**Product:** a hand-guided pneumatic sack manipulator on a ballasted cart. One person steers the load by hand, and air does the lifting and gripping.

**Who needs it and why**
- Dealers in loading equipment sell it to builders' merchants, feed mills and farms, where two people now lift cement, grain and fertiliser by hand.
- Dealers' fitters look after it, so rolling bearings, seals and valves must be normal trade stock.

**Load and reach**
- Payload 200 kg; single sacks from 50 kg, up to 480 mm wide.
- Lift 1,850 mm, starting at the floor, in 8 s at most.
- Works all round its column.
- Where the user fixes it to the floor: 50 kg at 3.8 m from the column at every height, and 200 kg at 2 m.
- On its wheels: the same reach, with a reserve of 1.5 against tipping on a level floor.

**Size and mass**
- Base in use within 1.4 × 2.1 m, wheels turned any way.
- Nothing higher than 3.3 m, for shed roofs.
- Machine 300 kg without ballast. The user adds ballast on site.

**Handling and safety**
- At most 60 N at the handlebar to move the load slowly.
- The arm stays where it is left with a 50 kg sack.
- Each handgrip stands a 200 N pull.
- If the supply fails or a hose bursts, the load stays up and gripped.
- The gripper can't open while a sack hangs in it.

**Surroundings and supply**
- Cement and grain dust; no electricity on the machine.
- Dry air at 1.0 MPa, up to 750 l/min of free air, through a DN 7.2 quick coupling.

**Volume and maker**
- 300 a year, from a small steel fabrication works.
- No moulds, casting patterns or press tools. Welders and general machinists do the work.

---

**What the sacks ask of the arm**

The payload is 200 kg, and I allow 44 kg for the gripper, so 244 kg or 2.4 kN hangs from the tip. Two moments size the rest:

- **At the column:** 50 kg × 5.0 m plus about 500 kg·m for the stretched arm is 750 kg·m, or 7.4 kN m.
- **At the elbow:** the tip stands 2.9 m out with the boom level. With boom, cylinder and frame that makes 7.6 kN m, however the arm is folded.

**Main choices**

| Choice | Alternative at the brief's limits | Why it loses |
|---|---|---|
| Boom raised by a cylinder beneath it | Upright cylinder hung from a level jib | 0.94 m of claw + 1.85 m of lift + about 2.1 m of shut cylinder is 4.9 m; the roof allows 3.3 m |
| Elbow shaft held above and below its hub | The same 60 mm shaft held at one end | 7.6 kN m / 21.2 cm³ = 358 MPa, past the yield of S355 |
| Tines that close under the sack | Flat clamping plates | At a friction of 0.3, 200 kg needs 3.3 kN a side, which crushes a loose sack |
| 500 kg of sand sacks on the deck | Outriggers | 50 kg at 3.8 m with the reserve needs a tipping edge near 0.95 m, so a 1.9 m base |
| | More ballast | On a 0.42 m edge the whole must weigh about 2.1 t |

**Staying upright**

The cart is 1,650 × 1,000 mm. Its casters stand 460 mm either side of the column and trail 40 mm, so the tipping edge can be as near as 420 mm. Seven sacks, one of 80 kg and six of 70 kg, bring the whole to about 880 kg. That holds 880 × 0.42 = 370 kg·m, less than the empty arm's 500 kg·m when stretched. The wheeled machine therefore can't use its full reach, and works to a load chart. For full reach the column comes off the cart and is anchored by the four M16 holes in its foot. Tipping straight to the side, two casters carry up to 1,080 kg, 540 kg each against 600 kg rated. Toward a corner, one caster can be overloaded before the cart tips, so the chart protects the casters too.

**Raising 1,850 mm**

The boom hinges 2,640 mm above the floor. A 485 mm stroke swings it from 46° below level to 8° above and lifts the hanger pin by 1,962 mm. A 465 mm stroke would lift it by 1,868 mm, which is too little: 200 kg on the folded arm twists the swing beam and lowers the claw by an estimated 85 mm, to 1,783 mm. The lever is 451 mm at the bottom and 480 mm at the top, where holding takes (244 × 2.26 + 23 × 1.12 + 10 × 1.23) kg·m × 9.81 / 0.480 m = 12.0 kN. A 125 mm bore gives 11.0 kN at 0.9 MPa and fails. A 140 mm bore gives 13.8 kN, against an estimated 13.2 kN with friction.

The boom is a 60 × 50 × 6 tube. Where the rod lugs end it sees 2.4 kN × 0.965 m / 16.6 cm³, about 140 MPa.

**Swing, elbow and claw**

| Axis | Needs | Has |
|---|---|---|
| Swing, by hand | 7.4 kN m | Two 32015 bearings about 0.2 m apart, 37 kN each; 75 mm spindle at 180 MPa if the rollers took nothing |
| Elbow, by hand | 7.6 kN m | Two 32912 bearings, 42 kN each; about 120 MPa at the shaft's 48 mm neck |
| Boom | 12.0 kN to hold | 13.8 kN |
| Hanger, free | 2.4 kN | Link with two crossed 12 mm pins |
| Swivel, free | 2.4 kN | Thrust bearing 51105, 164° each way |
| Jaws | 981 N × 0.13 m = 128 N m each | 400 N m shut, 170 N m after 20 mm of stroke |

A post under the swing beam carries two 70 mm rollers that bear on the column and steady the arm. Eccentrics set them, and two rings stiffen the pipe behind them. At the elbow a cork ring drags with about 110 N m, or 38 N at the claw with the boom level, to keep the arm from drifting with a 50 kg sack.

An 80 mm cylinder pushes a crosshead down, and four links turn the jaws by 46°. The links end 12° from level, which multiplies the force just as the tines come under the load. Open tips stand 544 mm apart. They dip about 30 mm as they close, so at floor level the operator keeps the boom slightly above its lowest point.

**Air and hoses**

The supply hose climbs inside the column and through the spindle to a rotary union, so the arm can turn without end. It then runs along beam, frame and boom, with loops at the joints, to two lever valves by the handgrips. A check valve at each lever valve holds the air if the supply fails. A burst valve on the lift cylinder and a pilot-operated check valve on the grip cylinder cover a torn hose. An interlock blocks the opening line while the lift cylinder holds more than 0.2 MPa; the empty claw needs up to about 0.18 MPa.

**Pieces and processes**

At 300 a year, cut plate, sawn tube and turned bar need no special tooling.

| Pieces | Material | Process and what it asks |
|---|---|---|
| Beam, post, strut, frame, boom, handle bars | S355 tube | Sawn and welded; straight cuts, a vent in the closed beam |
| Column | S355 pipe 219 × 4.5 | Sawn, holes cut, welded to a 20 mm foot |
| Top ring, head flange, bearing housing | S355 | Turned; the flange has a 6 mm weld groove |
| Spindle, elbow shaft, jaw shafts | S355 | Turned; weldable |
| Tines, cranks, stays, lugs | S355 plate | Laser-cut |
| Claw side plates, hood | S235 sheet, 4 mm | Laser-cut and bent |
| Hinge, link and swivel pins | 42CrMo4 | Turned |
| Rod eye, hanger link | C45 | Milled |
| Swivel block | Aluminium 6061-T6 | Milled |
| Bushes | Phosphor bronze | Turned |

Bearings, seals, casters, rollers, valves, fittings and cylinders are bought. The lift cylinder is made to order, with a short rod end, a bushed rear eye and catalogue seals.

**Assembly and service**

1. Weld and paint the frames. Bolt the column through deck and anchor plate, then lay the sacks.
2. Fit the bearing head to the swing arm, lower both onto the column and drive five M12 screws. Fit the rollers.
3. Lower the outer frame's shaft through the elbow, add the lower chord, and set the bearings with two jammed nuts.
4. Pin on boom and cylinder, hang the bench-built claw, and run the hoses.

Two plugged holes in the column reach the head's grease nipple and the spindle nut. The union unscrews from above.

**Check against the brief**

| Target | Verdict |
|---|---|
| 200 kg payload | To be tested; the lift cylinder gives 13.8 kN against 12.0 kN to hold and an estimated 13.2 kN to rise, and the sheet flanges under the jaw bearings need a load test |
| 1,850 mm lift | **Missed**, by estimate: the hanger pin rises 1,962 mm unloaded, the tines need up to 20 mm of it to close at the floor, and 200 kg on the folded arm costs an estimated 85 mm, so 1,962 − 20 − 85 = 1,857 mm are left, and the boom's bend beyond its rod alone, 2.4 kN × (1.045 m)³ / (3 × 210 GPa × 50 cm⁴) = 9 mm, uses up the 7 mm to spare. The swing beam must be made stiffer, by a sum of all the bends, and a lift with 200 kg must confirm it |
| 8 s lift, 750 l/min | Not shown; 485 mm at 70 mm/s is 6.9 s, with about 650 l/min, but at that flow some 14 m of 10 mm hose drop about 0.16 MPa, even with an 8 mm bore, and at the top only 0.90 − 0.86 = 0.04 MPa is spare. Wider hoses and valves must be sized, then tested. The inlet plug is DN 7.2, as asked |
| Sacks 480 mm wide | To be tested; they pass the open tips, 544 mm apart, but the shut jaws leave only about 340 mm, so a wide sack must bunch up |
| All-round work | Met once anchored, as the swing has no stop. On wheels, 200 kg can't be set on the floor past the cart's ends, as the chart stops at 1.0 m and the deck at 0.83 m; the screw-down feet and ballast called for below must mend that |
| Fixed: 50 kg at 3.8 m, 200 kg at 2 m | **Missed** in height: off the cart the column stands 243 mm lower, so the claw rises only about 1.7 m from the floor, and 1.6 m with 200 kg. A 243 mm plinth, anchored for the arm's 7.4 kN m, must go under its foot. Reach met by calculation: 4.25 m with the boom lowest, and 200 kg is allowed to 2.3 m |
| On wheels: same reach, reserve 1.5 | **Missed:** an estimated 1.5 m for 50 kg and 1.0 m for 200 kg. Screw-down feet must stand 0.65 m either side of the column, and the whole weigh about 1.4 t (2.1 t × 0.42 / 0.65), with a deck to carry it |
| Base 1.4 × 2.1 m | Met, 1.19 × 1.84 m over the brake pedals; the feet will make it 1.4 m wide, if their pads are no more than 100 mm across |
| Height 3.3 m | Met, about 3.02 m with the boom at its highest |
| 300 kg machine | **Missed:** the assemblies add up to about 378 kg, before the parts still to be added. Can the buyer accept that? |
| 60 N to guide; stays where left | To be tested; elbow drag is 38 N with the boom level and 51 N with it lowest. The swing bearings have no such drag, so on a sloping floor the arm can drift. A drag ring would hold it only up to a slope of 0.8%, as 60 N on the folded arm allows 60 × 1.02 = 61 N m against 7.4 kN m; the swing needs a brake that the operator releases at the handlebar |
| 200 N on a handgrip | Met for a pull in the handle bar's upright plane, about 190 MPa against the bar's yield of 355 MPa; sideways, and the rubber's hold along its tube, to be tested |
| Holds on air or hose failure | To be tested |
| No opening under load | **Missed** once a lift hose has burst: the interlock then loses its pressure signal, and the grip lever can open the jaws. Otherwise to be tested; loads under about 30 kg can still be released. A valve worked by the weight on the hanger must replace the pressure signal, damped so that a jolt can't free the jaws |
| Dust, no electricity | No electric part; the lip seals are to be tested in dust |
| Stock bearings, seals, valves | Met for the parts drawn, with trade sizes such as 32015 and UCP204; valves still to be added must be stock too. A cylinder made to order could come with its maker's own seals, so the order for the lift cylinder calls for catalogue seals |
| 300 a year, no special tooling | Tooling met: the made pieces are sawn, cut, bent, turned, milled or welded. The hours for 300 a year are still to be worked out |

Tipping is the main open fault. Nothing but the operator keeps the wheeled machine within its chart, and with the boom level even the fully folded arm holds its load 1.02 m out. A limiter, fed by the load and its reach, must keep the boom from rising and the arm from unfolding at the chart's edge, anchored too, and both while the feet are up; lowering and folding stay free, and its settings have to be worked out. The feet may be raised only with the arm folded and empty, as without them 50 kg at 3.8 m has a reserve of just 1.5 × 1.4 / 2.1 = 1.0.

Three more weak spots remain. A torn sack lets the boom jump, by an estimated 0.4 m for 50 kg. An oil damper, sized for 200 kg lost at once, must stop it with a valve that shuts only above the empty boom's lifting speed; its drag is still to be checked against the 13.8 − 13.2 = 0.6 kN that the lift can spare. The swing beam twists by an estimated 1.7° under 200 kg, which costs the lift 85 mm of its 1,962 mm. On an anchored column the rollers are overloaded unless the fitter sets them anew, with the empty arm stretched straight out.

**Tipping carts and falling sacks**

The model that follows has none of the changes still called for here, and can't be released without them. Feet and ballast, limiter, hanger valve, damper and swing brake come first; the plinth must stand before anyone works the anchored arm, as without it the post sweeps round at 1,885 − 243 = 1,642 mm, which is head height.

design.py (build123d, millimetres) builds the pieces and their assembly, and ends with product, the parts list, where each made piece names the folder of its shop programs. Its other words: bodies: what moves as one, the first standing still; joins: how the copies of a body hold; joints: a tree, each at 0 in the pose drawn; after: joints that move first; flexible: thin and springy; stops: copies that meet at the end of a range; loops: pins that close a linkage; cables: drawn only; order: each copy with the way it comes from, and how far; show: about six seconds of the product at work; slack: loose by nature, but captive; in_place: wound, tied or threaded where it sits; yearly: how many are made in a year; spec: the ratings, loads, sizes and flows of such a product; drives: what moves each axis; tools: tool points with their payload. Part 1 of 4:

FILE: design.py
"""Hand-guided pneumatic sack manipulator on a ballasted cart."""

from math import acos, asin, atan2, cos, degrees, hypot, radians, sin, tan

from build123d import *


SWING_DEG, ELBOW_DEG, BOOM_DEG = -56, 130, 5.5
CLAW_YAW, CLAW_LEAN = -68, -5  # the handlebar's weight leans the claw
CASTER_DEG = (-40, 50, -110, 30)

# Stock
PLATE, HEAVY_PLATE, LIGHT_PLATE = 10, 12, 8
CORNER = 1.5  # outer corner radius of hollow sections, in walls
VENT_D = 6
LEAD_IN = 1
LIP_LEAD, LIP_LEAD_L = 2, 5  # DIN 3760 taper on a shaft that enters against a seal's lip
CLEARANCE = {4: 4.5, 8: 9, 10: 11, 12: 13.5, 16: 17.5, 20: 21}
WASHER = {16: (17, 30, 3), 20: (21, 37, 3), 30: (31, 56, 4)}
LOCK_WASHER = {4: (4.3, 7, 0.5), 10: (10.5, 16, 1), 12: (13, 18, 1.1)}  # under the heads of cap screws and caster bolts
HEXAGON = {8: (13, 5.3, 6.8), 10: (16, 6.4, 8.4), 12: (18, 7.5, 10.8), 16: (24, 10, 14.8), 20: (30, 12.5, 18), 27: (41, 17, 24), 30: (46, 18.7, 15.6)}
G14, G38, G12 = (13.157, 1.337), (16.662, 1.337), (20.955, 1.814)  # ISO 228 pipe threads: diameter, pitch
HOSE_D = 10
RUBBER_GRIP = 0.96  # bore of a rubber sleeve, over what it is pushed on

# Cart
CART_L, CART_W = 1650, 1000
RAIL, RAIL_WALL = 60, 3
CASTER_H, WHEEL_D, WHEEL_W, CASTER_TRAIL = 170, 125, 48, 40
CASTER_AT, CASTER_HOLES, CASTER_PLATE, CASTER_T = (460, 785), (80, 105), (110, 135), 5  # EN 12532 top plate
RAIL_Z = CASTER_H + PLATE + RAIL / 2
DECK_T, DECK_INSET = 3, 10
DRAIN_D = 40  # under the column
DECK_Z = RAIL_Z + RAIL / 2 + DECK_T
PUSH_D, PUSH_WALL, PUSH_W, PUSH_H, PUSH_R = 32, 2, 570, 645, 110
PUSH_FOOT_D = 54  # spreads each leg over the cross rail
PUSH_Y = DECK_INSET + PUSH_FOOT_D / 2 - CART_L / 2

# Column
COLUMN_D, COLUMN_WALL, COLUMN_H = 219, 4.5, 2000
TRACK_T, TRACK_BORE, TRACK_SPAN = 5, 130, 40  # two rings in the pipe, behind the rollers
FOOT, FOOT_HOLES, FOOT_T = 330, 270, 20
GUSSET_W, GUSSET_H = 50, 130
HEAD_Z = DECK_Z + COLUMN_H
PIPE_Z = DECK_Z + FOOT_T
HEAD_T, HEAD_BEVEL = 20, 6  # top ring and head flange, and the groove for the flange's one weld
PIPE_L = COLUMN_H - FOOT_T - 2 * HEAD_T
HEAD_PCD, HEAD_SCREWS = 180, 5  # the beam passes between two of them
HOUSING_D, HOUSING_BORE, HOUSING_L, HOUSING_PROUD = 135, 105, 240, 8
HOUSING_Z = HEAD_Z + HOUSING_PROUD
TOP_RING_BORE, FLANGE_BORE = HOUSING_D + 0.6, HOUSING_D + 0.3
SWING_BEARING = (75, 115, 25, 19, 1.5)  # 32015: bore, outside, width, cup width, corner; the pair carries the arm's moment
SWING_SEAL = (90, 115, 12)
SWING_SEAT_D = SWING_BEARING[1] - 0.045  # P7 for the cups
SWING_SEAT, SEAL_SLEEVE_L = 40, 18
SERVICE_HOLE = 32  # two behind the column: one takes the grease gun, and the other a bar that holds the spindle nut while the arm is swung to set it
AIR_SIDE, AIR_Z, GROMMET_Z, GROMMET_HOLE = 139, 1100, 1290, 18  # air inlet behind the column
AIR_OUT, AIR_NECK, AIR_BRACKET_T, AIR_BRACKET_W = 160, 42, 4, 70

# Swing arm
SWING_L = 2100
BEAM_W, BEAM_H, BEAM_WALL, BEAM_Z = 80, 120, 6, 2330
BEAM_UNDER = BEAM_Z - BEAM_H / 2
SPINDLE_D, SPINDLE_FLAT, SPINDLE_TOP, SPINDLE_NECK_Z = 105, 34, 2396, 2256
SPINDLE_THREAD, SPINDLE_THREAD_L, SPINDLE_BORE, PORT_DEPTH = (70, 2), 24, 19.5, 16
SPINDLE_NUT_D, SPINDLE_NUT_H = 92, 18  # GUK14
POST, POST_WALL, POST_X, POST_Z = 60, 4, 155, 1885  # as wide as the beam
STRUT_W, STRUT_H, STRUT_WALL, STRUT_DEG, STRUT_Z, STRUT_END = 40, 60, 3, 10, 1950, 1780
FISH_T, FISH_FROM = 5, 1640
ROLLER_D, ROLLER_W, ROLLER_DEG, ROLLER_Z, ROLLER_GAP = 70, 50, 35, 1943, 67  # the rollers steady the post, with up to 4 kN each
ROLLER_BORE, ROLLER_SEAT, ROLLER_RACE_L, TYRE_SQUEEZE = 20, 47, 52, 0.4  # two 6204 bearings; the tyres give to the pipe's out-of-round
ECCENTRIC, AXLE_HOLE = 2.5, 12.5  # sets each roller against the column, and backs it off for an anchored one
ECCENTRIC_HEAD_D, ECCENTRIC_HEAD_H, ECCENTRIC_FLATS = 28, 14, 24  # high enough for a common spanner between ear and roller
ROLLER_AT = Vector((COLUMN_D + ROLLER_D) / 2 - TYRE_SQUEEZE, 0).rotate(Axis.Z, ROLLER_DEG)
AXLE_AT = ROLLER_AT + Vector(ECCENTRIC, 0).rotate(Axis.Z, ROLLER_DEG - 90)
EAR_R = 21
HUB_D, HUB_BORE, HUB_L, HUB_FLAT, HUB_Z = 105, 76, 200, 48, 2392
HUB_PAD_W, HUB_PAD_L = 90, 175
ELBOW_BEARING = (60, 85, 17, 14, 1)  # 32912
ELBOW_SEAL = (70, 85, 8)
HUB_SEAT_D = ELBOW_BEARING[1] - 0.04  # P7 for the cups
HUB_SEAT, NIPPLE_DEG = 27, -110
DRAG_RING, DRAG_SQUEEZE, DRAG_FLANGE_T = (87, 103, 5), 1, 6  # bore, outside, thickness; it drags on the hub with about 110 N m, or 40 N at the claw
ELBOW_RANGE = 165
PEG_D, PEG_L, PEG_FOOT_D, PEG_FOOT_H, BUFFER_D, BUFFER_L = 32, 105, 60, 6, 60, 40  # on top of the beam, for the upper chord; its foot reaches to the webs
PEG_EYE_D, PEG_EYE_AT = 16, 88  # holds the supply hose above the chord's sweep

# Outer frame
CHORD, CHORD_WALL, CHORD_Z, CHORD_TAIL = 60, 5, 2428, 36
UPRIGHT_X, UPRIGHT_TOP, UPRIGHT_WALL = 495, 2670, 8
TIE, TIE_WALL, TIE_DEG, TIE_TOE = 50, 4, 22.5, -26
STAY_Z, STAY_H, STAY_BOLT_Z = 2155, 50, 2146
STAY_UNDER, UPRIGHT_Z = STAY_Z - STAY_H / 2, STAY_BOLT_Z - STAY_H / 2
BOSS_D = CHORD
ELBOW_THREAD, ELBOW_THREAD_L = (30, 2), 48
ELBOW_NECK_D, ELBOW_NECK_R = 48, 2  # the shaft in the boss, and its fillet
SPACER_D, SPACER_WALL = 25, 4  # in the upright, so that its bolt clamps solid metal
BOOM_PIVOT, LIFT_PIVOT, EYE_R = (620, 2640), (645, 2112), 28
PEG_X = SWING_L - (CHORD / 2 + BUFFER_D / 2) / sin(radians(180 - ELBOW_RANGE))

# Boom and its pins
BOOM_W, BOOM_H, BOOM_WALL, BOOM_L, BOOM_TAIL, BOOM_NOSE = 50, 60, 6, 2275, 40, 25
ROD_PIVOT, ROD_LUG, HANGER_DROP = (1230, -82), (36, 80), 51
PIN_D, PIN_PLAY, PIN_HEAD_D, PIN_HEAD_H, PIN_FLATS, PIN_THREAD, PIN_THREAD_L = 25, 0.1, 36, 8, 30, (20, 2.5), 31
PIN_NIP = 0.2  # the nut draws the cheeks in so far, and then seats on the shoulder
BUSH_D, BUSH_L, BUSH_FLANGE_D, BUSH_FLANGE_T, PRESS, SMALL_PRESS = 30, 20, 38, 2, 0.06, 0.045
SLEEVE_D, SLEEVE_L = 38, 54  # the lift cylinder's rear eye is as wide; with the bushes' flanges it leaves room for thick plate and paint
ROD_EYE, ROD_EYE_W, ROD_EYE_L, ROD_EYE_TAP = 45, 44, 58, 32  # for the ISO 15552 rod thread
HANGER_R, HANGER_GAP = 16, 24
CARDAN_L, CARDAN_W, CARDAN_END, CARDAN_PINS, CARDAN_HOLE = 30, 23, 12, 32, 12.1  # the link with two crossed pins under the boom
CARDAN_SLOT = (17, 17.5)  # width, and its floor above the lower pin

# Lift cylinder, with the rod, threads and ports of ISO 15552 and a rod end shortened to order; lengths from its rear pin
LIFT_BORE, LIFT_ROD, LIFT_CAP, LIFT_TIES, LIFT_THREAD = 140, 32, 152, 122, (27, 2)
LIFT_STATIONS = (38, 52, 95, 737, 777)  # mount, rear cap, barrel, front cap, front face
LIFT_SHUT, LIFT_STROKE, LIFT_SHOULDER, LIFT_THREAD_L = 872, 485, 72, 42  # for 1,850 mm of lift with 200 kg, which twists the swing beam, and with the tines starting at the floor

# Claw; z from the underside of its housing
CLAW_L, CLAW_W, CLAW_H, CLAW_TOP, CLAW_SLOPE, CLAW_T, CLAW_FLANGE = 400, 360, 190, 256, 55, 4, 50
HOOD_SKIRT = 95
BRIDGE_W = 110
GRIP_BORE, GRIP_ROD, GRIP_CAP, GRIP_TIES, GRIP_BOSS, GRIP_THREAD = 80, 25, 95, 72, 45, (20, 1.5)  # ISO 15552
GRIP_L, GRIP_CAP_L, GRIP_SHOULDER, GRIP_THREAD_L, GRIP_STROKE = 385, 34, 46, 40, 70
SWIVEL_H, SWIVEL_ROOF, SWIVEL_ROOM, SWIVEL_D, SWIVEL_BUSH_D = 38, 14, 42.2, 25, 30
THRUST = (25, 42, 11)  # 51105
SWIVEL_HEAD_D, SWIVEL_HEAD_H, SWIVEL_EYE_T, SWIVEL_EYE_H, SWIVEL_EYE_AT = 41, 12, 16, 30.5, 19
DOWEL_D, DOWEL_L, DOWEL_IN, DOWEL_R, DOWEL_ROOM = 8, 28, 16, 28.5, 68  # two dowels, in the pin's head and in the block, end the swivel before the hoses wind up
DOWEL_HOLE, DOWEL_HOLE_L = DOWEL_D - 0.02, DOWEL_IN + 1.5
SWIVEL_MIDDLE, SWIVEL_RANGE = -90, 180 - degrees(asin(DOWEL_D / DOWEL_R))  # the claw's yaw halfway between the stops
JAW_X, JAW_SHAFT_D, JAW_SHAFT_L = 130, 20, 342
JAW_WAIST, JAW_NECK = (34, 89), (28, 137.5)  # diameter and half length; the links press on the middle with up to 12 kN
BLOCK_H, BLOCK_HOLES, BLOCK_BASE, BLOCK_Y, SET_SCREW_AT = 33.3, 95, 14, 151, 15  # UCP204
JAW_Z = CLAW_T + BLOCK_H
TINE_T, TINE_PITCH, TINE_ROOT_R, TINE_BAR_D = 6, 80, 24, 12  # five tines a jaw
TINE_RELIEF = 82
TINE_HUMP, TINE_MID, TINE_TIP = (100, 28), (174, -105), (145, -307)  # from the jaw's shaft
TINE_BACK, TINE_BELLY, HUMP_R = (198, -140), (160, -140), 17
CRANK_R, CROSSHEAD_X, CROSSHEAD_Z, LINK_R = 44, 56, 160, 14
CROSSHEAD_T, CROSSHEAD_W, CROSSHEAD_LEG, CROSSHEAD_BACK = 5, 60, 33, 38
LINK_PIN_D, LINK_BUSH_D, LINK_FLANGE, CLIP_GROOVE = 12, 16, 1.5, (10, 1.3)
LINK_L = hypot(JAW_X - CROSSHEAD_X, CROSSHEAD_Z - JAW_Z - CRANK_R)
LINK_GRIP = CROSSHEAD_W + 2 * (LINK_FLANGE + TINE_T) + 1
STOP_BAR_W, STOP_BAR_H, STOP_SCREW_L = 50, 25, 55  # the bar takes the cylinder's full push at each grip, and the screw up to 16 off the stroke
BAR, BAR_WALL, BAR_DEG, BAR_L, BAR_TOP = 20, 2, 26, 660, (-110, 198)
GRIP_DEG, GRIP_TUBE_L, HANDGRIP_D, HANDGRIP_L = 30, 170, 32, 120
BAR_Y = CLAW_W / 2 + CLAW_T + BAR / 2
BAR_BOLTS = ((-128, 138), (-48, 138))
CROSS_BAR_AT, VALVE_Y = 20, 130
VALVE, VALVE_Z, VALVE_HOLES, VALVE_PORTS = (36, 24, 90), 14, 40, (17, 41, 65)  # body: length, width, height; G1/4 ports
INTERLOCK_AT = (20, 105)  # on the hood, behind the grip cylinder

# Ballast
SACK_H = 210
LONG_SACK, SHORT_SACK, TIED_SACK = (880, 340, SACK_H), (680, 380, SACK_H), (660, 380, 250)
LONG_SACK_KG, SACK_KG = 80, 70  # dry sand


# Shared sketches
def hollow_section(w, h, wall, plane=Plane.YZ):
    with BuildSketch(plane) as section:
        RectangleRounded(w, h, CORNER * wall)
        RectangleRounded(w - 2 * wall, h - 2 * wall, (CORNER - 1) * wall, mode=Mode.SUBTRACT)
    return section.sketch


def half_section(points):
    """Radius and height of a piece that is turned about z; a third number is the fillet at that corner."""
    with BuildSketch(Plane.XZ) as section:
        with BuildLine():
            Polyline(*[point[:2] for point in points], close=True)
        make_face()
        for r, z, radius in (point for point in points if len(point) == 3):
            fillet(section.vertices().sort_by_distance((r, z, 0))[0], radius)
    return section.sketch


def ring_points(bore, outside, low, high, c=0.5):
    r0, r1 = bore / 2, outside / 2
    return [(r0 + c, low), (r1 - c, low), (r1, low + c), (r1, high - c), (r1 - c, high), (r0 + c, high), (r0, high - c), (r0, low + c)]


def hexagon(flats, plane=Plane.XY):
    with BuildSketch(plane) as section:
        RegularPolygon(flats / 2, 6, major_radius=False)
    return section.sketch


def lug_outline(centre, radius, left, right, more=()):
    """A round end at centre, with straight flanks from left and right that touch it."""
    def touch(corner, side):
        away = Vector(corner) - Vector(centre)
        return Vector(centre) + away.normalized().rotate(Axis.Z, side * degrees(acos(radius / away.length))) * radius

    a, b = touch(left, 1), touch(right, -1)
    with BuildSketch() as outline:
        with BuildLine():
            Polyline(b, right, *more, left, a)
            TangentArc(a, b, tangent=a - Vector(left))
        make_face()
    return outline.sketch


def corners(w, h):
    return [(w / 2, -h / 2), (-w / 2, -h / 2), (w / 2, h / 2), (-w / 2, h / 2)]


def mitre(at, angle):
    """The plane of a saw cut across x, leaning by angle toward +x as z rises."""
    return Plane(origin=(at, 0, 0), z_dir=(cos(radians(angle)), 0, -sin(radians(angle))))


ON_BASE = (Align.CENTER, Align.CENTER, Align.MIN)
UNDER_TOP = (Align.CENTER, Align.CENTER, Align.MAX)


# Cart
def make_side_rail():
    with BuildPart() as rail:
        extrude(hollow_section(RAIL, RAIL, RAIL_WALL), CART_L / 2, both=True)
    return rail.part


def make_cross_rail():
    with BuildPart() as rail:
        extrude(hollow_section(RAIL, RAIL, RAIL_WALL), CART_W / 2 - RAIL, both=True)
        with Locations((0, 0, -RAIL / 2)):
            Hole(VENT_D / 2, RAIL / 2)  # weld vent
    return rail.part


def make_deck():
    with BuildPart() as deck:
        with BuildSketch():
            RectangleRounded(CART_W - 2 * DECK_INSET, CART_L - 2 * DECK_INSET, 10)
            Circle(DRAIN_D / 2, mode=Mode.SUBTRACT)
            with Locations(*corners(FOOT_HOLES, FOOT_HOLES)):
                Circle(CLEARANCE[16] / 2, mode=Mode.SUBTRACT)
        extrude(amount=DECK_T)
    return deck.part


def foot_outline():
    with BuildSketch() as outline:
        RectangleRounded(FOOT, FOOT, 15)
        Circle(DRAIN_D / 2, mode=Mode.SUBTRACT)
        with Locations(*corners(FOOT_HOLES, FOOT_HOLES)):
            Circle(CLEARANCE[16] / 2, mode=Mode.SUBTRACT)
    return outline.sketch


def make_foot_plate():
    """Under the column; it is stiff, so that its bolts don't bend the pipe's wall at the weld."""
    with BuildPart() as plate:
        extrude(foot_outline(), FOOT_T)
    return plate.part


def make_anchor_plate():
    """Under the deck, between the middle cross rails."""
    with BuildPart() as plate:
        extrude(foot_outline(), HEAVY_PLATE)
    return plate.part


def make_caster_pad():
    with BuildPart() as pad:
        with BuildSketch():
            RectangleRounded(*CASTER_PLATE, 8)
        extrude(amount=PLATE)
        with Locations(*corners(*CASTER_HOLES)):
            Hole(10 / 2)  # M10, on the 105 x 80 pattern of EN 12532 casters
    return pad.part


def make_push_handle():
    with BuildPart() as handle:
        with BuildLine(Plane.XZ) as path:
            FilletPolyline((-PUSH_W / 2, 0), (-PUSH_W / 2, PUSH_H), (PUSH_W / 2, PUSH_H), (PUSH_W / 2, 0), radius=PUSH_R)
        with BuildSketch(Plane(origin=(-PUSH_W / 2, 0, 0))):
            Circle(PUSH_D / 2)
            Circle(PUSH_D / 2 - PUSH_WALL, mode=Mode.SUBTRACT)
        sweep(path=path.line)
    return handle.part


def make_handle_foot():
    with BuildPart() as foot:
        Cylinder(PUSH_FOOT_D / 2, LIGHT_PLATE, align=ON_BASE)
    return foot.part


# Column
def make_column():
    with BuildPart() as pipe:
        with BuildSketch():
            Circle(COLUMN_D / 2)
            Circle(COLUMN_D / 2 - COLUMN_WALL, mode=Mode.SUBTRACT)
        extrude(amount=PIPE_L)
        with Locations(Plane.YZ.offset(COLUMN_D / 2) * Pos(0, GROMMET_Z - PIPE_Z)):
            Hole(GROMMET_HOLE / 2, 4 * COLUMN_WALL)
        with Locations(*[Plane.YZ.offset(COLUMN_D / 2) * Pos(0, z - PIPE_Z) for z in SERVICE_Z]):
            Hole(SERVICE_HOLE / 2, 4 * COLUMN_WALL)
    return pipe.part


def make_track_ring():
    with BuildPart() as ring:
        with BuildSketch():
            Circle(COLUMN_D / 2 - COLUMN_WALL - 0.15)
            Circle(TRACK_BORE / 2, mode=Mode.SUBTRACT)
        extrude(amount=TRACK_T)
    return ring.part


def make_gusset():
    with BuildPart() as gusset:
        with BuildSketch():
            Polygon((8, 0), (GUSSET_W, 0), (GUSSET_W, 12), (12, GUSSET_H), (0, GUSSET_H), (0, 8), align=None)
        extrude(amount=PLATE)
    return gusset.part


def head_plate_points(bore, top_chamfer):
    r, b = COLUMN_D / 2, bore / 2
    return [(b + LEAD_IN, 0), (r, 0), (r, HEAD_T), (b + top_chamfer, HEAD_T), (b, HEAD_T - top_chamfer), (b, LEAD_IN)]


def make_top_ring():
    with BuildPart() as ring:
        revolve(half_section(head_plate_points(TOP_RING_BORE, LEAD_IN)), Axis.Z)  # pilots the bearing housing
        with PolarLocations(HEAD_PCD / 2, HEAD_SCREWS, 180 / HEAD_SCREWS):
            Hole(12 / 2)  # M12
    return ring.part


def make_head_flange():
    """Its underside seats on the top ring, so it is welded to the housing from above: the groove is filled, and a fillet as large laid over it."""
    with BuildPart() as flange:
        revolve(half_section(head_plate_points(FLANGE_BORE, HEAD_BEVEL)), Axis.Z)
        with PolarLocations(HEAD_PCD / 2, HEAD_SCREWS, 180 / HEAD_SCREWS):
            Hole(CLEARANCE[12] / 2)
    return flange.part


def housing_points(outside, bore, length, seat, depth):
    """A tube with a bearing seat in each end; z = 0 is its top."""
    r, s, b, c = outside / 2, seat / 2, bore / 2, LEAD_IN
    return [(s + c, 0), (r - c, 0), (r, -c), (r, c - length), (r - c, -length), (s + c, -length), (s, c - length), (s, depth - length),
            (b, depth - length), (b, -depth), (s, -depth), (s, -c)]


def make_head_housing():
    with BuildPart() as housing:
        revolve(half_section(housing_points(HOUSING_D, HOUSING_BORE, HOUSING_L, SWING_SEAT_D, SWING_SEAT)), Axis.Z)
        with Locations(Plane.YZ.offset(HOUSING_D / 2) * Pos(0, -HOUSING_L / 2)):
            CounterBoreHole(5 / 2, 6 / 2, 10, HOUSING_D / 2)  # M6 for the grease nipple
    return housing.part


def make_air_bracket():
    with BuildPart() as bracket:
        with BuildSketch():
            with Locations((AIR_OUT, 0)):
                Circle(AIR_BRACKET_W / 2)
            Rectangle(AIR_OUT, AIR_BRACKET_W, align=(Align.MIN, Align.CENTER))
            Circle(COLUMN_D / 2, mode=Mode.SUBTRACT)
            with Locations((AIR_OUT, 0)):
                Circle(AIR_NECK / 2 + 0.25, mode=Mode.SUBTRACT)
        extrude(amount=AIR_BRACKET_T)
    return bracket.part


# Swing arm
UPPER_CONE_Z = HOUSING_Z - SWING_SEAT + SWING_BEARING[2]
LOWER_CONE_Z = HOUSING_Z - HOUSING_L + SWING_SEAT - SWING_BEARING[2]
SPINDLE_NUT_Z = LOWER_CONE_Z - SEAL_SLEEVE_L
SPINDLE_END_Z = SPINDLE_NUT_Z + 2 - SPINDLE_THREAD_L
SPINDLE_FLAT_L = SPINDLE_TOP - BEAM_UNDER + 6
SERVICE_Z = (HOUSING_Z - HOUSING_L / 2, SPINDLE_NUT_Z - SPINDLE_NUT_H / 2)


def thread_points(thread, end, step):
    """A shaft's threaded tip, with its relief."""
    r, pitch = thread[0] / 2, thread[1]
    return [(r - 1.5, end), (r, end + 1.5), (r, step - 2 * pitch), (r - 1.5, step - 2 * pitch), (r - 1.5, step)]


def journal_points(bearing, step, shoulder):
    """A shaft in two tapered bearings: a sliding seat for the cone that is set, and a tight one with a fillet to its shoulder."""
    d, _, width, _, corner = bearing
    slide, tight = d / 2 - 0.015, d / 2 + 0.01
    return [(slide - LEAD_IN, step), (slide, step + LEAD_IN), (slide, shoulder - width - 6), (tight, shoulder - width - 2), (tight, shoulder, corner)]


def spindle_points():
    seal, head, step = SWING_SEAL[0] / 2, SPINDLE_D / 2, SPINDLE_END_Z + SPINDLE_THREAD_L
    points = [*thread_points(SPINDLE_THREAD, SPINDLE_END_Z, step), *journal_points(SWING_BEARING, step, UPPER_CONE_Z),
              (seal - LIP_LEAD, UPPER_CONE_Z), (seal, UPPER_CONE_Z + LIP_LEAD_L), (seal, SPINDLE_NECK_Z, 3), (head - LEAD_IN, SPINDLE_NECK_Z), (head, SPINDLE_NECK_Z + LEAD_IN),
              (head, SPINDLE_TOP - 2), (head - 2, SPINDLE_TOP)]
    return [(r, z - SPINDLE_TOP, *radius) for r, z, *radius in points]


def make_spindle():
    length = SPINDLE_TOP - SPINDLE_END_Z
    with BuildPart() as spindle:
        revolve(half_section([(0, -length), *spindle_points(), (0, 0)]), Axis.Z)
        CounterBoreHole(SPINDLE_BORE / 2, G12[0] / 2, PORT_DEPTH)  # the supply hose runs up it to the rotary union in the G1/2 port
        with Locations((SPINDLE_FLAT, 0, 0)):
            Box(SPINDLE_D, SPINDLE_D, SPINDLE_FLAT_L, align=(Align.MIN, Align.CENTER, Align.MAX), mode=Mode.SUBTRACT)
    return spindle.part


SEAL_SLEEVE = (SWING_BEARING[0] + 0.04, SWING_SEAL[0], 0, SEAL_SLEEVE_L, LEAD_IN)


def make_seal_sleeve():
    """Between the lower cone and the nut; the lower seal runs on it."""
    with BuildPart() as sleeve:
        revolve(half_section(ring_points(*SEAL_SLEEVE)), Axis.Z)
    return sleeve.part


BEAM_END = SWING_L - HUB_FLAT - HEAVY_PLATE
BEAM_L = BEAM_END - SPINDLE_FLAT
BEAM_VENT = 300


def make_swing_beam():
    with BuildPart() as beam:
        extrude(hollow_section(BEAM_W, BEAM_H, BEAM_WALL), BEAM_L)
        with Locations((BEAM_VENT, 0, -BEAM_H / 2)):
            Hole(VENT_D / 2, BEAM_H / 2)  # weld vent
    return beam.part


def make_post():
    with BuildPart() as post:
        extrude(hollow_section(BEAM_W, POST, POST_WALL), BEAM_UNDER - POST_Z)
    return post.part


STRUT_L = (STRUT_END - POST_X - POST / 2) / cos(radians(STRUT_DEG))


def make_strut():
    with BuildPart() as strut:
        extrude(hollow_section(STRUT_W, STRUT_H, STRUT_WALL, Plane.YZ.offset(-STRUT_H)), STRUT_L + STRUT_H)
        split(bisect_by=mitre(0, STRUT_DEG))
    return strut.part


def make_fish_plate():
    """Carries the strut's end on into the beam and the hub's pad."""
    def under_strut(x):
        return STRUT_Z + (x - POST_X - POST / 2) * tan(radians(STRUT_DEG)) - STRUT_H / 2 / cos(radians(STRUT_DEG)) + 6 - BEAM_UNDER

    length = BEAM_END - FISH_FROM
    with BuildPart() as plate:
        with BuildSketch():
            Polygon((0, under_strut(FISH_FROM)), (length - 120, under_strut(FISH_FROM + length - 120)), (length, under_strut(FISH_FROM + length - 120)),
                    (length, 0), (40, 0), (0, under_strut(FISH_FROM) + STRUT_H - 12), align=None)
        extrude(amount=FISH_T)
    return plate.part


def make_roller_ear():
    with BuildPart() as ear:
        extrude(lug_outline(AXLE_AT, EAR_R, (POST_X + POST / 2 - 6, BEAM_W / 2), (POST_X - POST / 2 + 2, BEAM_W / 2)), PLATE, dir=(0, 0, 1))
        with Locations(AXLE_AT):
            Hole(AXLE_HOLE / 2)
    return ear.part


def head_points(d, h):
    """z = 0 is under the head."""
    return [(d / 2, 0), (d / 2, h - LEAD_IN), (d / 2 - LEAD_IN, h)]


def shank_points(d, length):
    return [(d / 2 - LEAD_IN, -length), (d / 2, LEAD_IN - length), (d / 2, 0)]


def headed_pin(points, flats=0):
    head, top = points[-2][0], points[-1][1]
    with BuildPart() as pin:
        revolve(half_section([(0, points[0][1]), *points, (0, top)]), Axis.Z)
        if flats:
            with Locations((0, flats, 0), (0, -flats, 0)):
                Box(2 * head, flats, top, align=ON_BASE, mode=Mode.SUBTRACT)
    return pin.part


ECCENTRIC_POINTS = [*shank_points(ROLLER_BORE - 0.04, ROLLER_GAP - ECCENTRIC_HEAD_H), *head_points(ECCENTRIC_HEAD_D, ECCENTRIC_HEAD_H)]


def make_roller_eccentric():
    """The roller's bearings sit on it; it is turned by its flats, and the axle bolt clamps it between the ears."""
    with BuildPart() as eccentric:
        add(headed_pin(ECCENTRIC_POINTS, ECCENTRIC_FLATS))
        with Locations((ECCENTRIC, 0)):
            Hole(AXLE_HOLE / 2)
    return eccentric.part


def make_elbow_hub():
    with BuildPart() as hub:
        revolve(half_section(housing_points(HUB_D, HUB_BORE, HUB_L, HUB_SEAT_D, HUB_SEAT)), Axis.Z)
        with Locations((-HUB_FLAT, 0, 0)):
            Box(HUB_D, HUB_D, HUB_L, align=(Align.MAX, Align.CENTER, Align.MAX), mode=Mode.SUBTRACT)
        with Locations(Rot(0, 0, NIPPLE_DEG) * Pos(HUB_D / 2, 0, -HUB_L / 2) * Rot(0, 90, 0)):
            CounterBoreHole(5 / 2, 6 / 2, 10, HUB_D / 2)  # M6 for the grease nipple
    return hub.part


def make_hub_pad():
    """It is welded to the hub before the seats are bored, and keeps the shrinkage of the beam's weld from them."""
    with BuildPart() as pad:
        with BuildSketch():
            RectangleRounded(HUB_PAD_L, HUB_PAD_W, 5)
        extrude(amount=HEAVY_PLATE)
    return pad.part


PEG_POINTS = [*shank_points(PEG_D, PEG_L), *head_points(PEG_FOOT_D, PEG_FOOT_H)]


def make_stop_peg():
    with BuildPart() as peg:
        add(headed_pin(PEG_POINTS))
        with Locations(Plane.YZ * Pos(0, -PEG_EYE_AT)):
            Hole(PEG_EYE_D / 2)
    return peg.part


# Outer frame
CHORD_L = UPRIGHT_X - CHORD / 2
ELBOW_UPPER_Z = HUB_Z - HUB_SEAT + ELBOW_BEARING[2]
ELBOW_LOWER_Z = HUB_Z - HUB_L + HUB_SEAT - ELBOW_BEARING[2]
ELBOW_END_Z = STAY_UNDER + 3 - ELBOW_THREAD_L
SHAFT_TOP = CHORD_Z + CHORD / 2 - 2
SHAFT_HOLE = 40


def make_upper_chord():
    with BuildPart() as chord:
        extrude(hollow_section(CHORD, CHORD, CHORD_WALL, Plane.YZ.offset(-CHORD_TAIL)), CHORD_TAIL + CHORD_L)
        Hole(SHAFT_HOLE / 2)
    return chord.part


def make_upright():
    with BuildPart() as upright:
        extrude(hollow_section(CHORD, CHORD, UPRIGHT_WALL), UPRIGHT_TOP - UPRIGHT_Z)
        with Locations(Plane.XZ * Pos(STAY_BOLT_Z - UPRIGHT_Z, 0)):
            Hole(CLEARANCE[16] / 2)
    return upright.part


TIE_L = (CHORD_L - TIE_TOE) / cos(radians(TIE_DEG))
TIE_TOE_H = 2


def make_tie():
    """x runs along its upper face from the toe; the long scarf lies on the chord."""
    with BuildPart() as tie:
        extrude(hollow_section(TIE, TIE, TIE_WALL, Plane.YZ * Pos(0, -TIE / 2)), TIE_L)
        split(bisect_by=mitre(TIE_L, TIE_DEG), keep=Keep.BOTTOM)
        split(bisect_by=mitre(TIE_TOE_H / sin(radians(TIE_DEG)) * -1, TIE_DEG - 90))
    return tie.part


def make_cheek():
    back = BOOM_PIVOT[0] - CHORD_L - 8
    with BuildPart() as cheek:
        extrude(lug_outline((0, 0), EYE_R, (-back, -EYE_R), (-back, EYE_R)), PLATE, dir=(0, 0, 1))
        Hole(PIN_D / 2)
    return cheek.part


def elbow_shaft_points():
    spigot, seal, under = SHAFT_HOLE / 2 - 0.1, ELBOW_SEAL[0] / 2, CHORD_Z - CHORD / 2
    neck, step, top = ELBOW_NECK_D / 2, ELBOW_END_Z + ELBOW_THREAD_L, ELBOW_LOWER_Z + ELBOW_NECK_R
    points = [*thread_points(ELBOW_THREAD, ELBOW_END_Z, step), (neck - LEAD_IN, step), (neck, step + LEAD_IN), (neck, top, ELBOW_NECK_R), *journal_points(ELBOW_BEARING, top, ELBOW_UPPER_Z),
              (seal - LIP_LEAD, ELBOW_UPPER_Z), (seal, ELBOW_UPPER_Z + LIP_LEAD_L), (seal, under), (spigot, under), (spigot, SHAFT_TOP - LEAD_IN), (spigot - LEAD_IN, SHAFT_TOP)]
    return [(r, z - SHAFT_TOP, *radius) for r, z, *radius in points]


def make_elbow_shaft():
    with BuildPart() as shaft:
        revolve(half_section([(0, ELBOW_END_Z - SHAFT_TOP), *elbow_shaft_points(), (0, 0)]), Axis.Z)
    return shaft.part


SPACER_L = CHORD - 2 * UPRIGHT_WALL


def make_stay_spacer():
    with BuildPart() as spacer:
        with BuildSketch():
            Circle(SPACER_D / 2)
            Circle(SPACER_D / 2 - SPACER_WALL, mode=Mode.SUBTRACT)
        extrude(amount=SPACER_L)
    return spacer.part


BOSS_L = ELBOW_LOWER_Z - STAY_UNDER
BOSS_BORE = ELBOW_NECK_D + 0.1
DRAG_Z = HUB_Z - HUB_L + DRAG_SQUEEZE - DRAG_RING[2]


def stay_boss_points():
    r, seal, c = BOSS_D / 2, ELBOW_SEAL[0] / 2, LEAD_IN
    spigot, flange, seat = DRAG_RING[0] / 2 - 0.2, DRAG_RING[1] / 2, DRAG_Z - STAY_UNDER
    return [(r - c, 0), (r, c), (r, seat - DRAG_FLANGE_T), (flange - c, seat - DRAG_FLANGE_T), (flange, seat - DRAG_FLANGE_T + c),
            (flange, seat), (spigot, seat), (spigot, seat + 2), (seal, seat + 2), (seal, BOSS_L - 2), (seal - c, BOSS_L)]


def make_stay_boss():
    """Its neck carries the lower seal and presses on the lower cone: one nut under it sets the bearings' play, and a second locks it."""
    b, c = BOSS_BORE / 2, LEAD_IN
    with BuildPart() as boss:
        revolve(half_section([(b, c), (b + c, 0), *stay_boss_points(), (b + c, BOSS_L), (b, BOSS_L - c)]), Axis.Z)
    return boss.part


def make_drag_ring():
    """Rubber-bonded cork, glued on the boss's flange; the elbow nuts draw it against the hub, so that the elbow stays where it is left."""
    bore, outside, thickness = DRAG_RING
    with BuildPart() as ring:
        Cylinder(outside / 2, thickness, align=ON_BASE)
        Hole(bore / 2)
    return ring.part


def make_stay():
    """Lower chord: two of these run from the boss past the upright to the lift cylinder's pin."""
    eye, drop, half = (LIFT_PIVOT[0], LIFT_PIVOT[1] - STAY_Z), STAY_BOLT_Z - STAY_Z, STAY_H / 2
    with BuildPart() as stay:
        extrude(lug_outline(eye, EYE_R, (UPRIGHT_X - CHORD, drop - half), (UPRIGHT_X, drop + half), ((0, half), (0, -half))), PLATE, dir=(0, 0, 1))
        with Locations((UPRIGHT_X, drop)):
            Hole(CLEARANCE[16] / 2)
        with Locations(eye):
            Hole(PIN_D / 2)
    return stay.part


# Boom
def make_boom():
    with BuildPart() as boom:
        extrude(hollow_section(BOOM_W, BOOM_H, BOOM_WALL, Plane.YZ.offset(-BOOM_TAIL)), BOOM_TAIL + BOOM_L + BOOM_NOSE)
        with Locations(Plane.XZ):
            Hole(SLEEVE_D / 2)
    return boom.part


def make_boom_sleeve():
    with BuildPart() as sleeve:
        revolve(half_section(ring_points(BUSH_D, SLEEVE_D - 0.2, 0, SLEEVE_L)), Axis.Z)
    return sleeve.part


def make_rod_lug():
    lap = -ROD_PIVOT[1] - 5
    with BuildPart() as lug:
        extrude(lug_outline((0, 0), EYE_R, (-ROD_LUG[0], lap), (ROD_LUG[1], lap)), PLATE, dir=(0, 0, 1))
        Hole(PIN_D / 2)
    return lug.part


def make_hanger_lug():
    top = HANGER_DROP - BOOM_H / 2
    with BuildPart() as lug:
        extrude(lug_outline((0, 0), HANGER_R, (-2 * HANGER_R, top), (HANGER_R + 2, top)), LIGHT_PLATE, dir=(0, 0, 1))
        Hole(12.3 / 2)
    return lug.part


def make_hanger_link():
    """Its upper pin lies along y, at the origin; the lower one crosses the fork."""
    width, floor = CARDAN_SLOT
    with BuildPart() as link:
        with Locations((0, 0, CARDAN_END)):
            Box(CARDAN_L, CARDAN_W, CARDAN_PINS + 2 * CARDAN_END, align=UNDER_TOP)
        with Locations((0, 0, floor - CARDAN_PINS)):
            Box(width, CARDAN_W, floor + CARDAN_END, align=UNDER_TOP, mode=Mode.SUBTRACT)
        with Locations(Plane.XZ, Plane.YZ * Pos(0, -CARDAN_PINS)):
            Hole(CARDAN_HOLE / 2)
    return link.part


def bush_points(bore, outside, length, flange_d, flange_t, press):
    """z = 0 is under the flange."""
    b, r, f = bore / 2, (outside + press) / 2, flange_d / 2
    return [(b + 0.3, -length), (r - 0.4, -length), (r, 1 - length), (r, 0), (f, 0), (f, flange_t), (b + 0.5, flange_t), (b, flange_t - 0.5), (b, 0.3 - length)]


PIVOT_BUSH = (PIN_D, BUSH_D, BUSH_L, BUSH_FLANGE_D, BUSH_FLANGE_T, PRESS)
LINK_BUSH = (LINK_PIN_D, LINK_BUSH_D, TINE_T, 20, LINK_FLANGE, SMALL_PRESS)
SWIVEL_BUSH = (SWIVEL_D, SWIVEL_BUSH_D, SWIVEL_ROOF - 1, 34, 1.5, PRESS)


def make_pivot_bush():
    with BuildPart() as bush:
        revolve(half_section(bush_points(*PIVOT_BUSH)), Axis.Z)
    return bush.part


PIVOT_GRIP, ROD_GRIP = CHORD + 2 * PLATE, BOOM_W + 2 * PLATE


def pin_points(grip):
    major, r, step = PIN_THREAD[0] / 2, (PIN_D - PIN_PLAY) / 2, PIN_NIP - grip
    end = step - PIN_THREAD_L
    return [(major - 1.7, end), (major, end + 1.7), (major, step), (r - 0.5, step), (r, step + 0.5), (r, 0), *head_points(PIN_HEAD_D, PIN_HEAD_H)]


def make_pivot_pin():
    return headed_pin(pin_points(PIVOT_GRIP), PIN_FLATS)


def make_rod_pin():
    return headed_pin(pin_points(ROD_GRIP), PIN_FLATS)


def make_rod_eye():
    with BuildPart() as eye:
        with BuildSketch(Plane.XY.offset(-ROD_EYE_W / 2)):
            Circle(ROD_EYE / 2)
            Rectangle(ROD_EYE_L, ROD_EYE, align=(Align.MAX, Align.CENTER))
        extrude(amount=ROD_EYE_W)
        Hole(BUSH_D / 2)
        with Locations(Plane.ZY.offset(ROD_EYE_L)):
            CounterBoreHole((LIFT_THREAD[0] - LIFT_THREAD[1]) / 2, LIFT_THREAD[0] / 2, ROD_EYE_TAP, ROD_EYE_TAP + 5)  # M27 x 2, the ISO 15552 rod thread
    return eye.part


# Claw
SHOULDER_Z = CLAW_H - (CLAW_L - CLAW_TOP) / 2 * tan(radians(CLAW_SLOPE))
BLOCK_BOLTS = [side * JAW_X + way * BLOCK_HOLES / 2 for side in (1, -1) for way in (1, -1)]


def side_outline():
    with BuildSketch() as outline:
        Polygon((-CLAW_L / 2, 2 * CLAW_T), (CLAW_L / 2, 2 * CLAW_T), (CLAW_L / 2, SHOULDER_Z), (CLAW_TOP / 2, CLAW_H), (-CLAW_TOP / 2, CLAW_H), (-CLAW_L / 2, SHOULDER_Z), align=None)
        fillet([v for v in outline.vertices() if v.Y > SHOULDER_Z - 1], 2 * CLAW_T)
    return outline.sketch


def side_plate(hand):
    """Outer face at z = 0; the flange along its foot carries two bearing blocks."""
    with BuildPart() as plate:
        extrude(side_outline(), CLAW_T)
        with BuildSketch(Plane.YZ) as flange:
            Polygon((0, 0), (2 * CLAW_T, 0), (2 * CLAW_T, CLAW_T), (CLAW_T, CLAW_T), (CLAW_T, CLAW_FLANGE), (0, CLAW_FLANGE), align=None)
            fillet(flange.vertices().sort_by_distance((0, 0, 0))[0], 2 * CLAW_T - 0.001)
            fillet(flange.vertices().sort_by_distance((CLAW_T, CLAW_T, 0))[0], CLAW_T - 0.001)
        extrude(amount=CLAW_L / 2, both=True)
        with Locations(*[(hand * x, z) for x, z in BAR_BOLTS]):
            Hole(CLEARANCE[8] / 2)
        with Locations(*[Plane.XZ * Pos(x, CLAW_W / 2 - BLOCK_Y) for x in BLOCK_BOLTS]):
            Hole(CLEARANCE[10] / 2, 2 * CLAW_T)
    return plate.part


def make_left_side_plate():
    return side_plate(1)


def make_right_side_plate():
    return side_plate(-1)


HOOD_W = CLAW_W - 2 * CLAW_T


def make_hood():
    """Top face at z = 0."""
    hem = (CLAW_TOP / 2 + HOOD_SKIRT * cos(radians(CLAW_SLOPE)), -HOOD_SKIRT * sin(radians(CLAW_SLOPE)))
    with BuildPart() as hood:
        with BuildSketch(Plane.XZ):
            with BuildLine():
                FilletPolyline((-hem[0], hem[1]), (-CLAW_TOP / 2, 0), (CLAW_TOP / 2, 0), hem, radius=2 * CLAW_T)
                offset(amount=CLAW_T, side=Side.RIGHT)
            make_face()
        extrude(amount=HOOD_W / 2, both=True)
        Hole(GRIP_BOSS / 2 + 0.25)  # pilots the cylinder's boss
        with Locations(*corners(GRIP_TIES, GRIP_TIES)):
            Hole(CLEARANCE[10] / 2)
    return hood.part


def make_bridge():
    """Carries the load from the side plates to the grip cylinder."""
    with BuildPart() as bridge:
        with BuildSketch():
            Rectangle(BRIDGE_W, HOOD_W)
            Circle(GRIP_BOSS / 2 + 0.5, mode=Mode.SUBTRACT)
            with Locations(*corners(GRIP_TIES, GRIP_TIES)):
                Circle(CLEARANCE[10] / 2, mode=Mode.SUBTRACT)
        extrude(amount=LIGHT_PLATE)
    return bridge.part


STOP_BAR_L = HOOD_W - 24


def make_stop_bar():
    with BuildPart() as bar:
        Box(STOP_BAR_W, STOP_BAR_L, STOP_BAR_H, align=ON_BASE)
        Hole(10 / 2)  # M10 for the screw that sets how far the jaws close
    return bar.part


def tine_outline():
    hump, tip, r = Vector(TINE_HUMP), Vector(TINE_TIP), TINE_ROOT_R
    crest, nape = hump + Vector(HUMP_R, 0).rotate(Axis.Z, 60), hump + Vector(HUMP_R, 0).rotate(Axis.Z, 140)
    throat = (hump.X - 22, -r)
    with BuildSketch() as outline:
        with BuildLine():
            ThreePointArc((0, -r), (-r, 0), (0, r))
            Polyline((0, r), (hump.X - 28, r), nape)
            RadiusArc(nape, crest, HUMP_R)
            ThreePointArc(crest, TINE_BACK, tip + Vector(3, -2))
            RadiusArc(tip + Vector(3, -2), tip + Vector(-3, 2), 4)
            ThreePointArc(tip + Vector(-3, 2), TINE_BELLY, throat)
            Line(throat, (0, -r))
        make_face()
        with Locations(TINE_HUMP, TINE_MID):
            Circle(TINE_BAR_D / 2 + 0.15, mode=Mode.SUBTRACT)
    return outline.sketch


def make_tine():
    with BuildPart() as tine:
        extrude(tine_outline(), TINE_T, dir=(0, 0, 1))
        Hole(JAW_WAIST[0] / 2 + 0.15)
    return tine.part


def make_outer_tine():
    """The two bars carry it, and its root is cut away to clear the bearing block."""
    with BuildPart() as tine:
        with BuildSketch() as outline:
            add(tine_outline())
            Rectangle(2 * TINE_RELIEF, 4 * TINE_RELIEF, mode=Mode.SUBTRACT)
            fillet(outline.vertices().group_by(Axis.X)[0], 4)
        extrude(amount=TINE_T, dir=(0, 0, 1))
    return tine.part


def jaw_shaft_points():
    """From one end to the waist."""
    points, inner = [], None
    for d, z in ((JAW_SHAFT_D - 0.02, JAW_SHAFT_L / 2), JAW_NECK, JAW_WAIST):
        points += [*([(inner, z)] if inner else []), (d / 2 - LEAD_IN, z), (d / 2, z - LEAD_IN)]
        inner = d / 2
    return points


def make_jaw_shaft():
    half = [(0, JAW_SHAFT_L / 2), *jaw_shaft_points()]
    with BuildPart() as shaft:
        revolve(half_section([*half, *[(r, -z) for r, z in reversed(half)]]), Axis.Z)
    return shaft.part


TINE_BAR_L = 4 * TINE_PITCH + TINE_T + 8


def make_tine_bar():
    with BuildPart() as bar:
        Cylinder(TINE_BAR_D / 2, TINE_BAR_L)
    return bar.part


def make_crank():
    with BuildPart() as crank:
        with BuildSketch():
            with BuildLine():
                lean = degrees(acos((TINE_ROOT_R - 2 - LINK_R) / CRANK_R))
                big, small = [[Vector(0, y) + Vector(0, r).rotate(Axis.Z, side * lean) for side in (1, -1)] for y, r in ((0, TINE_ROOT_R - 2), (CRANK_R, LINK_R))]
                ThreePointArc(big[0], (0, 2 - TINE_ROOT_R), big[1])
                Line(big[1], small[1])
                ThreePointArc(small[1], (0, CRANK_R + LINK_R), small[0])
                Line(small[0], big[0])
            make_face()
            Circle(JAW_WAIST[0] / 2 + 0.15, mode=Mode.SUBTRACT)
        extrude(amount=TINE_T)
        with Locations((0, CRANK_R)):
            Hole(LINK_PIN_D / 2)
    return crank.part


def make_crosshead():
    """A channel on the grip rod; z = 0 is its underside, and each leg takes two link pins."""
    t, half, top = CROSSHEAD_T, CROSSHEAD_W / 2, CROSSHEAD_LEG + LINK_R
    with BuildPart() as crosshead:
        with BuildSketch(Plane.YZ):
            with BuildLine():
                FilletPolyline((-half, top), (-half, 0), (half, 0), (half, top), radius=2 * t)
                offset(amount=t, side=Side.LEFT)
            make_face()
        extrude(amount=CROSSHEAD_X + LINK_R, both=True)
        extrude(Plane.XZ * crosshead_leg(0), half, both=True, mode=Mode.INTERSECT)
        Hole(CLEARANCE[20] / 2)
        with Locations(*[Plane.XZ * Pos(side * CROSSHEAD_X, CROSSHEAD_LEG) for side in (1, -1)]):
            Hole(LINK_PIN_D / 2)
    return crosshead.part


def crosshead_leg(foot):
    with BuildSketch() as leg:
        with Locations((0, foot)):
            Rectangle(2 * (CROSSHEAD_X + LINK_R), CROSSHEAD_LEG - foot, align=(Align.CENTER, Align.MIN))
            Rectangle(2 * CROSSHEAD_X, CROSSHEAD_BACK - foot, align=(Align.CENTER, Align.MIN))
        with Locations((CROSSHEAD_X, CROSSHEAD_LEG), (-CROSSHEAD_X, CROSSHEAD_LEG)):
            Circle(LINK_R)
    return leg.sketch


def make_link():
    with BuildPart() as link:
        with BuildSketch():
            SlotCenterPoint((LINK_L / 2, 0), (LINK_L, 0), 2 * LINK_R)
        extrude(amount=TINE_T)
        with Locations((0, 0), (LINK_L, 0)):
            Hole(LINK_BUSH_D / 2)
    return link.part


def make_link_bush():
    with BuildPart() as bush:
        revolve(half_section(bush_points(*LINK_BUSH)), Axis.Z)
    return bush.part


def link_pin_points():
    r, groove, end = (LINK_PIN_D - PIN_PLAY) / 2, CLIP_GROOVE[0] / 2, -LINK_GRIP - 5
    return [(r - LEAD_IN, end), (r, end + LEAD_IN), (r, -LINK_GRIP - CLIP_GROOVE[1]), (groove, -LINK_GRIP - CLIP_GROOVE[1]), (groove, -LINK_GRIP), (r, -LINK_GRIP),
            (r, 0), (9, 0), (9, 2.5), (8.5, 3)]


def make_link_pin():
    return headed_pin(link_pin_points())


SWIVEL_SINK, SWIVEL_CORNER = 12, 10
DOWEL_ROOM_H = SWIVEL_H - SWIVEL_ROOF - THRUST[2]


def make_swivel_block():
    """Top face at z = 0; it is screwed to the four tie-rod nuts of the grip cylinder."""
    with BuildPart() as block:
        with BuildSketch():
            RectangleRounded(GRIP_CAP, GRIP_CAP, SWIVEL_CORNER)
        extrude(amount=-SWIVEL_H)
        with Locations(Plane.YX.offset(SWIVEL_H)):
            CounterBoreHole(SWIVEL_BUSH_D / 2, SWIVEL_ROOM / 2, SWIVEL_H - SWIVEL_ROOF)
            Hole(DOWEL_ROOM / 2, DOWEL_ROOM_H)
        with Locations(Plane.YX.offset(SWIVEL_H - DOWEL_ROOM_H) * Pos(0, DOWEL_R)):
            Hole(DOWEL_HOLE / 2, DOWEL_HOLE_L)
        with Locations(*corners(GRIP_TIES, GRIP_TIES)):
            CounterBoreHole(CLEARANCE[10] / 2, 17.5 / 2, SWIVEL_SINK)
    return block.part


def make_swivel_bush():
    with BuildPart() as bush:
        revolve(half_section(bush_points(*SWIVEL_BUSH)), Axis.Z)
    return bush.part


SWIVEL_Z = CLAW_H + GRIP_L + SWIVEL_H
SWIVEL_SEAT_Z = SWIVEL_Z - SWIVEL_ROOF - THRUST[2]
SWIVEL_EYE_Z = SWIVEL_Z + SWIVEL_BUSH[4] + 0.5
SWIVEL_PIN_L = SWIVEL_EYE_Z + SWIVEL_EYE_H - SWIVEL_SEAT_Z
SWIVEL_POINTS = [*shank_points(SWIVEL_D - PIN_PLAY, SWIVEL_PIN_L), *head_points(SWIVEL_HEAD_D, SWIVEL_HEAD_H)]

def make_swivel_pin():
    """It goes in from below, so that the claw hangs on its solid head and on no thread; the eye at its tip hangs in the hanger link."""
    with BuildPart() as pin:
        add(headed_pin(SWIVEL_POINTS))
        with Locations(*[(0, side * SWIVEL_EYE_T, -SWIVEL_PIN_L) for side in (1, -1)]):
            Box(SWIVEL_D, SWIVEL_EYE_T, SWIVEL_EYE_H, align=ON_BASE, mode=Mode.SUBTRACT)
        with Locations(Plane.XZ * Pos(0, SWIVEL_EYE_H - SWIVEL_EYE_AT - SWIVEL_PIN_L)):
            Hole(CARDAN_HOLE / 2)
        with Locations(Plane.YZ.offset(SWIVEL_HEAD_D / 2) * Pos(0, SWIVEL_HEAD_H / 2)):
            Hole(DOWEL_HOLE / 2, DOWEL_HOLE_L)
    return pin.part


def make_handle_bar():
    """x = 0 is the end that takes the grip tube."""
    with BuildPart() as bar:
        extrude(hollow_section(BAR, BAR, BAR_WALL, Plane.YZ.offset(-BAR)), BAR_L + BAR)
        split(bisect_by=mitre(0, -GRIP_DEG))
    return bar.part


def make_cross_bar():
    with BuildPart() as bar:
        extrude(hollow_section(BAR, BAR, BAR_WALL), BAR_Y - BAR / 2, both=True)
        with Locations((0, 0, -BAR / 2)):
            Hole(VENT_D / 2, BAR / 2)  # weld vent
    return bar.part


def make_grip_tube():
    with BuildPart() as tube:
        with BuildSketch():
            Circle(BAR / 2)
            Circle(BAR / 2 - BAR_WALL, mode=Mode.SUBTRACT)
        extrude(amount=GRIP_TUBE_L)
    return tube.part


def make_handle_plate():
    (left, low), (right, _) = BAR_BOLTS
    with BuildPart() as plate:
        with BuildSketch() as outline:
            Polygon((left - 30, low - 16), (right + 16, low - 16), (right + 16, CLAW_H), (BAR_TOP[0] + 6, BAR_TOP[1] + 20), (left - 30, BAR_TOP[1] - 10), align=None)
            fillet(outline.vertices(), 5)
            with Locations(*BAR_BOLTS):
                Circle(CLEARANCE[8] / 2, mode=Mode.SUBTRACT)
        extrude(amount=CLAW_T)
    return plate.part


VALVE_SCREWS = [(-8, VALVE_Z + VALVE[2] / 2 + way * VALVE_HOLES / 2) for way in (1, -1)]


def make_valve_plate():
    with BuildPart() as plate:
        with BuildSketch() as outline:
            with Locations((-2, BAR / 2)):
                Rectangle(24, VALVE_Z + VALVE[2] - BAR / 2 - 8, align=(Align.CENTER, Align.MIN))
            fillet(outline.vertices().group_by(Axis.Y)[-1], 4)
        extrude(amount=CLAW_T)
        with Locations(*VALVE_SCREWS):
            Hole(4 / 2)  # M4
    return plate.part


# Standard parts
def make_bolt(d, length):
    flats, head, _ = HEXAGON[d]
    with BuildPart() as bolt:
        extrude(hexagon(flats), head)
        revolve(half_section([(0, 0), (flats, 0), (flats, head - flats * 0.29), (flats * 0.47, head), (0, head)]), Axis.Z, mode=Mode.INTERSECT)
        Cylinder(d / 2, length, align=UNDER_TOP)
    return bolt.part


def make_cap_screw(d, length):
    head = {4: 7, 10: 16, 12: 18}[d]
    with BuildPart() as screw:
        Cylinder(head / 2, d, align=ON_BASE)
        Cylinder(d / 2, length, align=UNDER_TOP)
        extrude(hexagon({4: 3, 10: 8, 12: 10}[d], Plane.XY.offset(d)), -d / 2, mode=Mode.SUBTRACT)
    return screw.part


def make_button_screw(length):
    """ISO 7380, M10."""
    with BuildPart() as screw:
        revolve(half_section([(0, -length), (5, -length), (5, 0), (8.75, 0), (8.75, 0.8), (7.95, 2.2), (3.5, 5.5), (0, 5.5)]), Axis.Z)
        extrude(hexagon(6, Plane.XY.offset(5.5)), -3.5, mode=Mode.SUBTRACT)
    return screw.part


def make_dowel():
    with BuildPart() as dowel:
        Cylinder(DOWEL_D / 2 + 0.005, DOWEL_L, align=ON_BASE)
        chamfer(dowel.edges().filter_by(GeomType.CIRCLE), 0.8)
    return dowel.part


SHOULDER_THREAD_L = 16


def make_shoulder_screw(length):
    """ISO 7379, with a 12 mm shoulder and an M10 end."""
    with BuildPart() as screw:
        Cylinder(9, 9, align=ON_BASE)
        Cylinder(5.99, length, align=UNDER_TOP)
        Cylinder(5, length + SHOULDER_THREAD_L, align=UNDER_TOP)
        extrude(hexagon(6, Plane.XY.offset(9)), -5, mode=Mode.SUBTRACT)
    return screw.part


def make_nut(d, height=None, collar=0):
    flats, _, full = HEXAGON[d]
    with BuildPart() as nut:
        extrude(hexagon(flats), height or full)
        if collar:
            Cylinder(flats * 0.47, full + collar, align=ON_BASE)
        Hole(d / 2)
    return nut.part


def make_washer(bore, outside, thickness):
    with BuildPart() as washer:
        Cylinder(outside / 2, thickness, align=ON_BASE)
        Hole(bore / 2)
    return washer.part


def make_e_clip():
    with BuildPart() as clip:
        with BuildSketch():
            Circle(10)
            Circle(CLIP_GROOVE[0] / 2, mode=Mode.SUBTRACT)
            Rectangle(10, 8.4, align=(Align.MIN, Align.CENTER), mode=Mode.SUBTRACT)
        extrude(amount=1.2)
    return clip.part


def make_slotted_nut():
    with BuildPart() as nut:
        revolve(half_section(ring_points(SPINDLE_THREAD[0], SPINDLE_NUT_D, 0, SPINDLE_NUT_H)), Axis.Z)
        with PolarLocations(SPINDLE_NUT_D / 2, 4):
            Box(7, 8, SPINDLE_NUT_H, align=ON_BASE, mode=Mode.SUBTRACT)
    return nut.part


def raceway(size):
    """Radii of a tapered bearing's outer raceway at its small and large end."""
    _, outside, _, cup, _ = size
    return outside / 2 - 2.5 - cup * tan(radians(15)), outside / 2 - 2.5


def make_cup(size):
    _, outside, _, cup, _ = size
    small, large = raceway(size)
    with BuildPart() as ring:
        revolve(half_section([(small, 0), (outside / 2 - LEAD_IN, 0), (outside / 2, LEAD_IN), (outside / 2, cup), (large, cup)]), Axis.Z)
    return ring.part


def make_cone(size):
    """Inner ring with its set of rollers."""
    bore, _, width, cup, corner = size
    small, large = raceway(size)
    b = bore / 2
    with BuildPart() as ring:
        revolve(half_section([(b, 0), (b + 3.5, 0), (b + 3.5, 1.5), (small + 1.5 * tan(radians(15)) - 0.01, 1.5), (large - 0.01, cup), (b + 7, cup + 1.5), (b + 7, width),
                              (b + corner, width), (b, width - corner)]), Axis.Z)
    return ring.part


def make_lip_seal(size):
    bore, outside, width = size
    b, r = bore / 2, outside / 2
    with BuildPart() as seal:
        revolve(half_section([(r, 0), (r, width), (b + 2, width), (b, 2.5), (b, 1.5), (b + 2.5, 1.5), (b + 4, width - 2), (r - 2, width - 2), (r - 2, 0)]), Axis.Z)
    return seal.part


def make_thrust_washer():
    bore, outside, _ = THRUST
    with BuildPart() as washer:
        revolve(half_section(ring_points(bore, outside - 0.4, 0, 2.5, 0.3)), Axis.Z)
    return washer.part


def make_thrust_race():
    """Housing washer with the caged balls."""
    bore, outside, height = THRUST
    with BuildPart() as race:
        revolve(half_section(ring_points(bore + 1, outside, height - 2.5, height, 0.3)), Axis.Z)
        revolve(half_section(ring_points(bore + 2.5, outside - 2.5, 2.5, height - 2, 1.2)), Axis.Z)
    return race.part
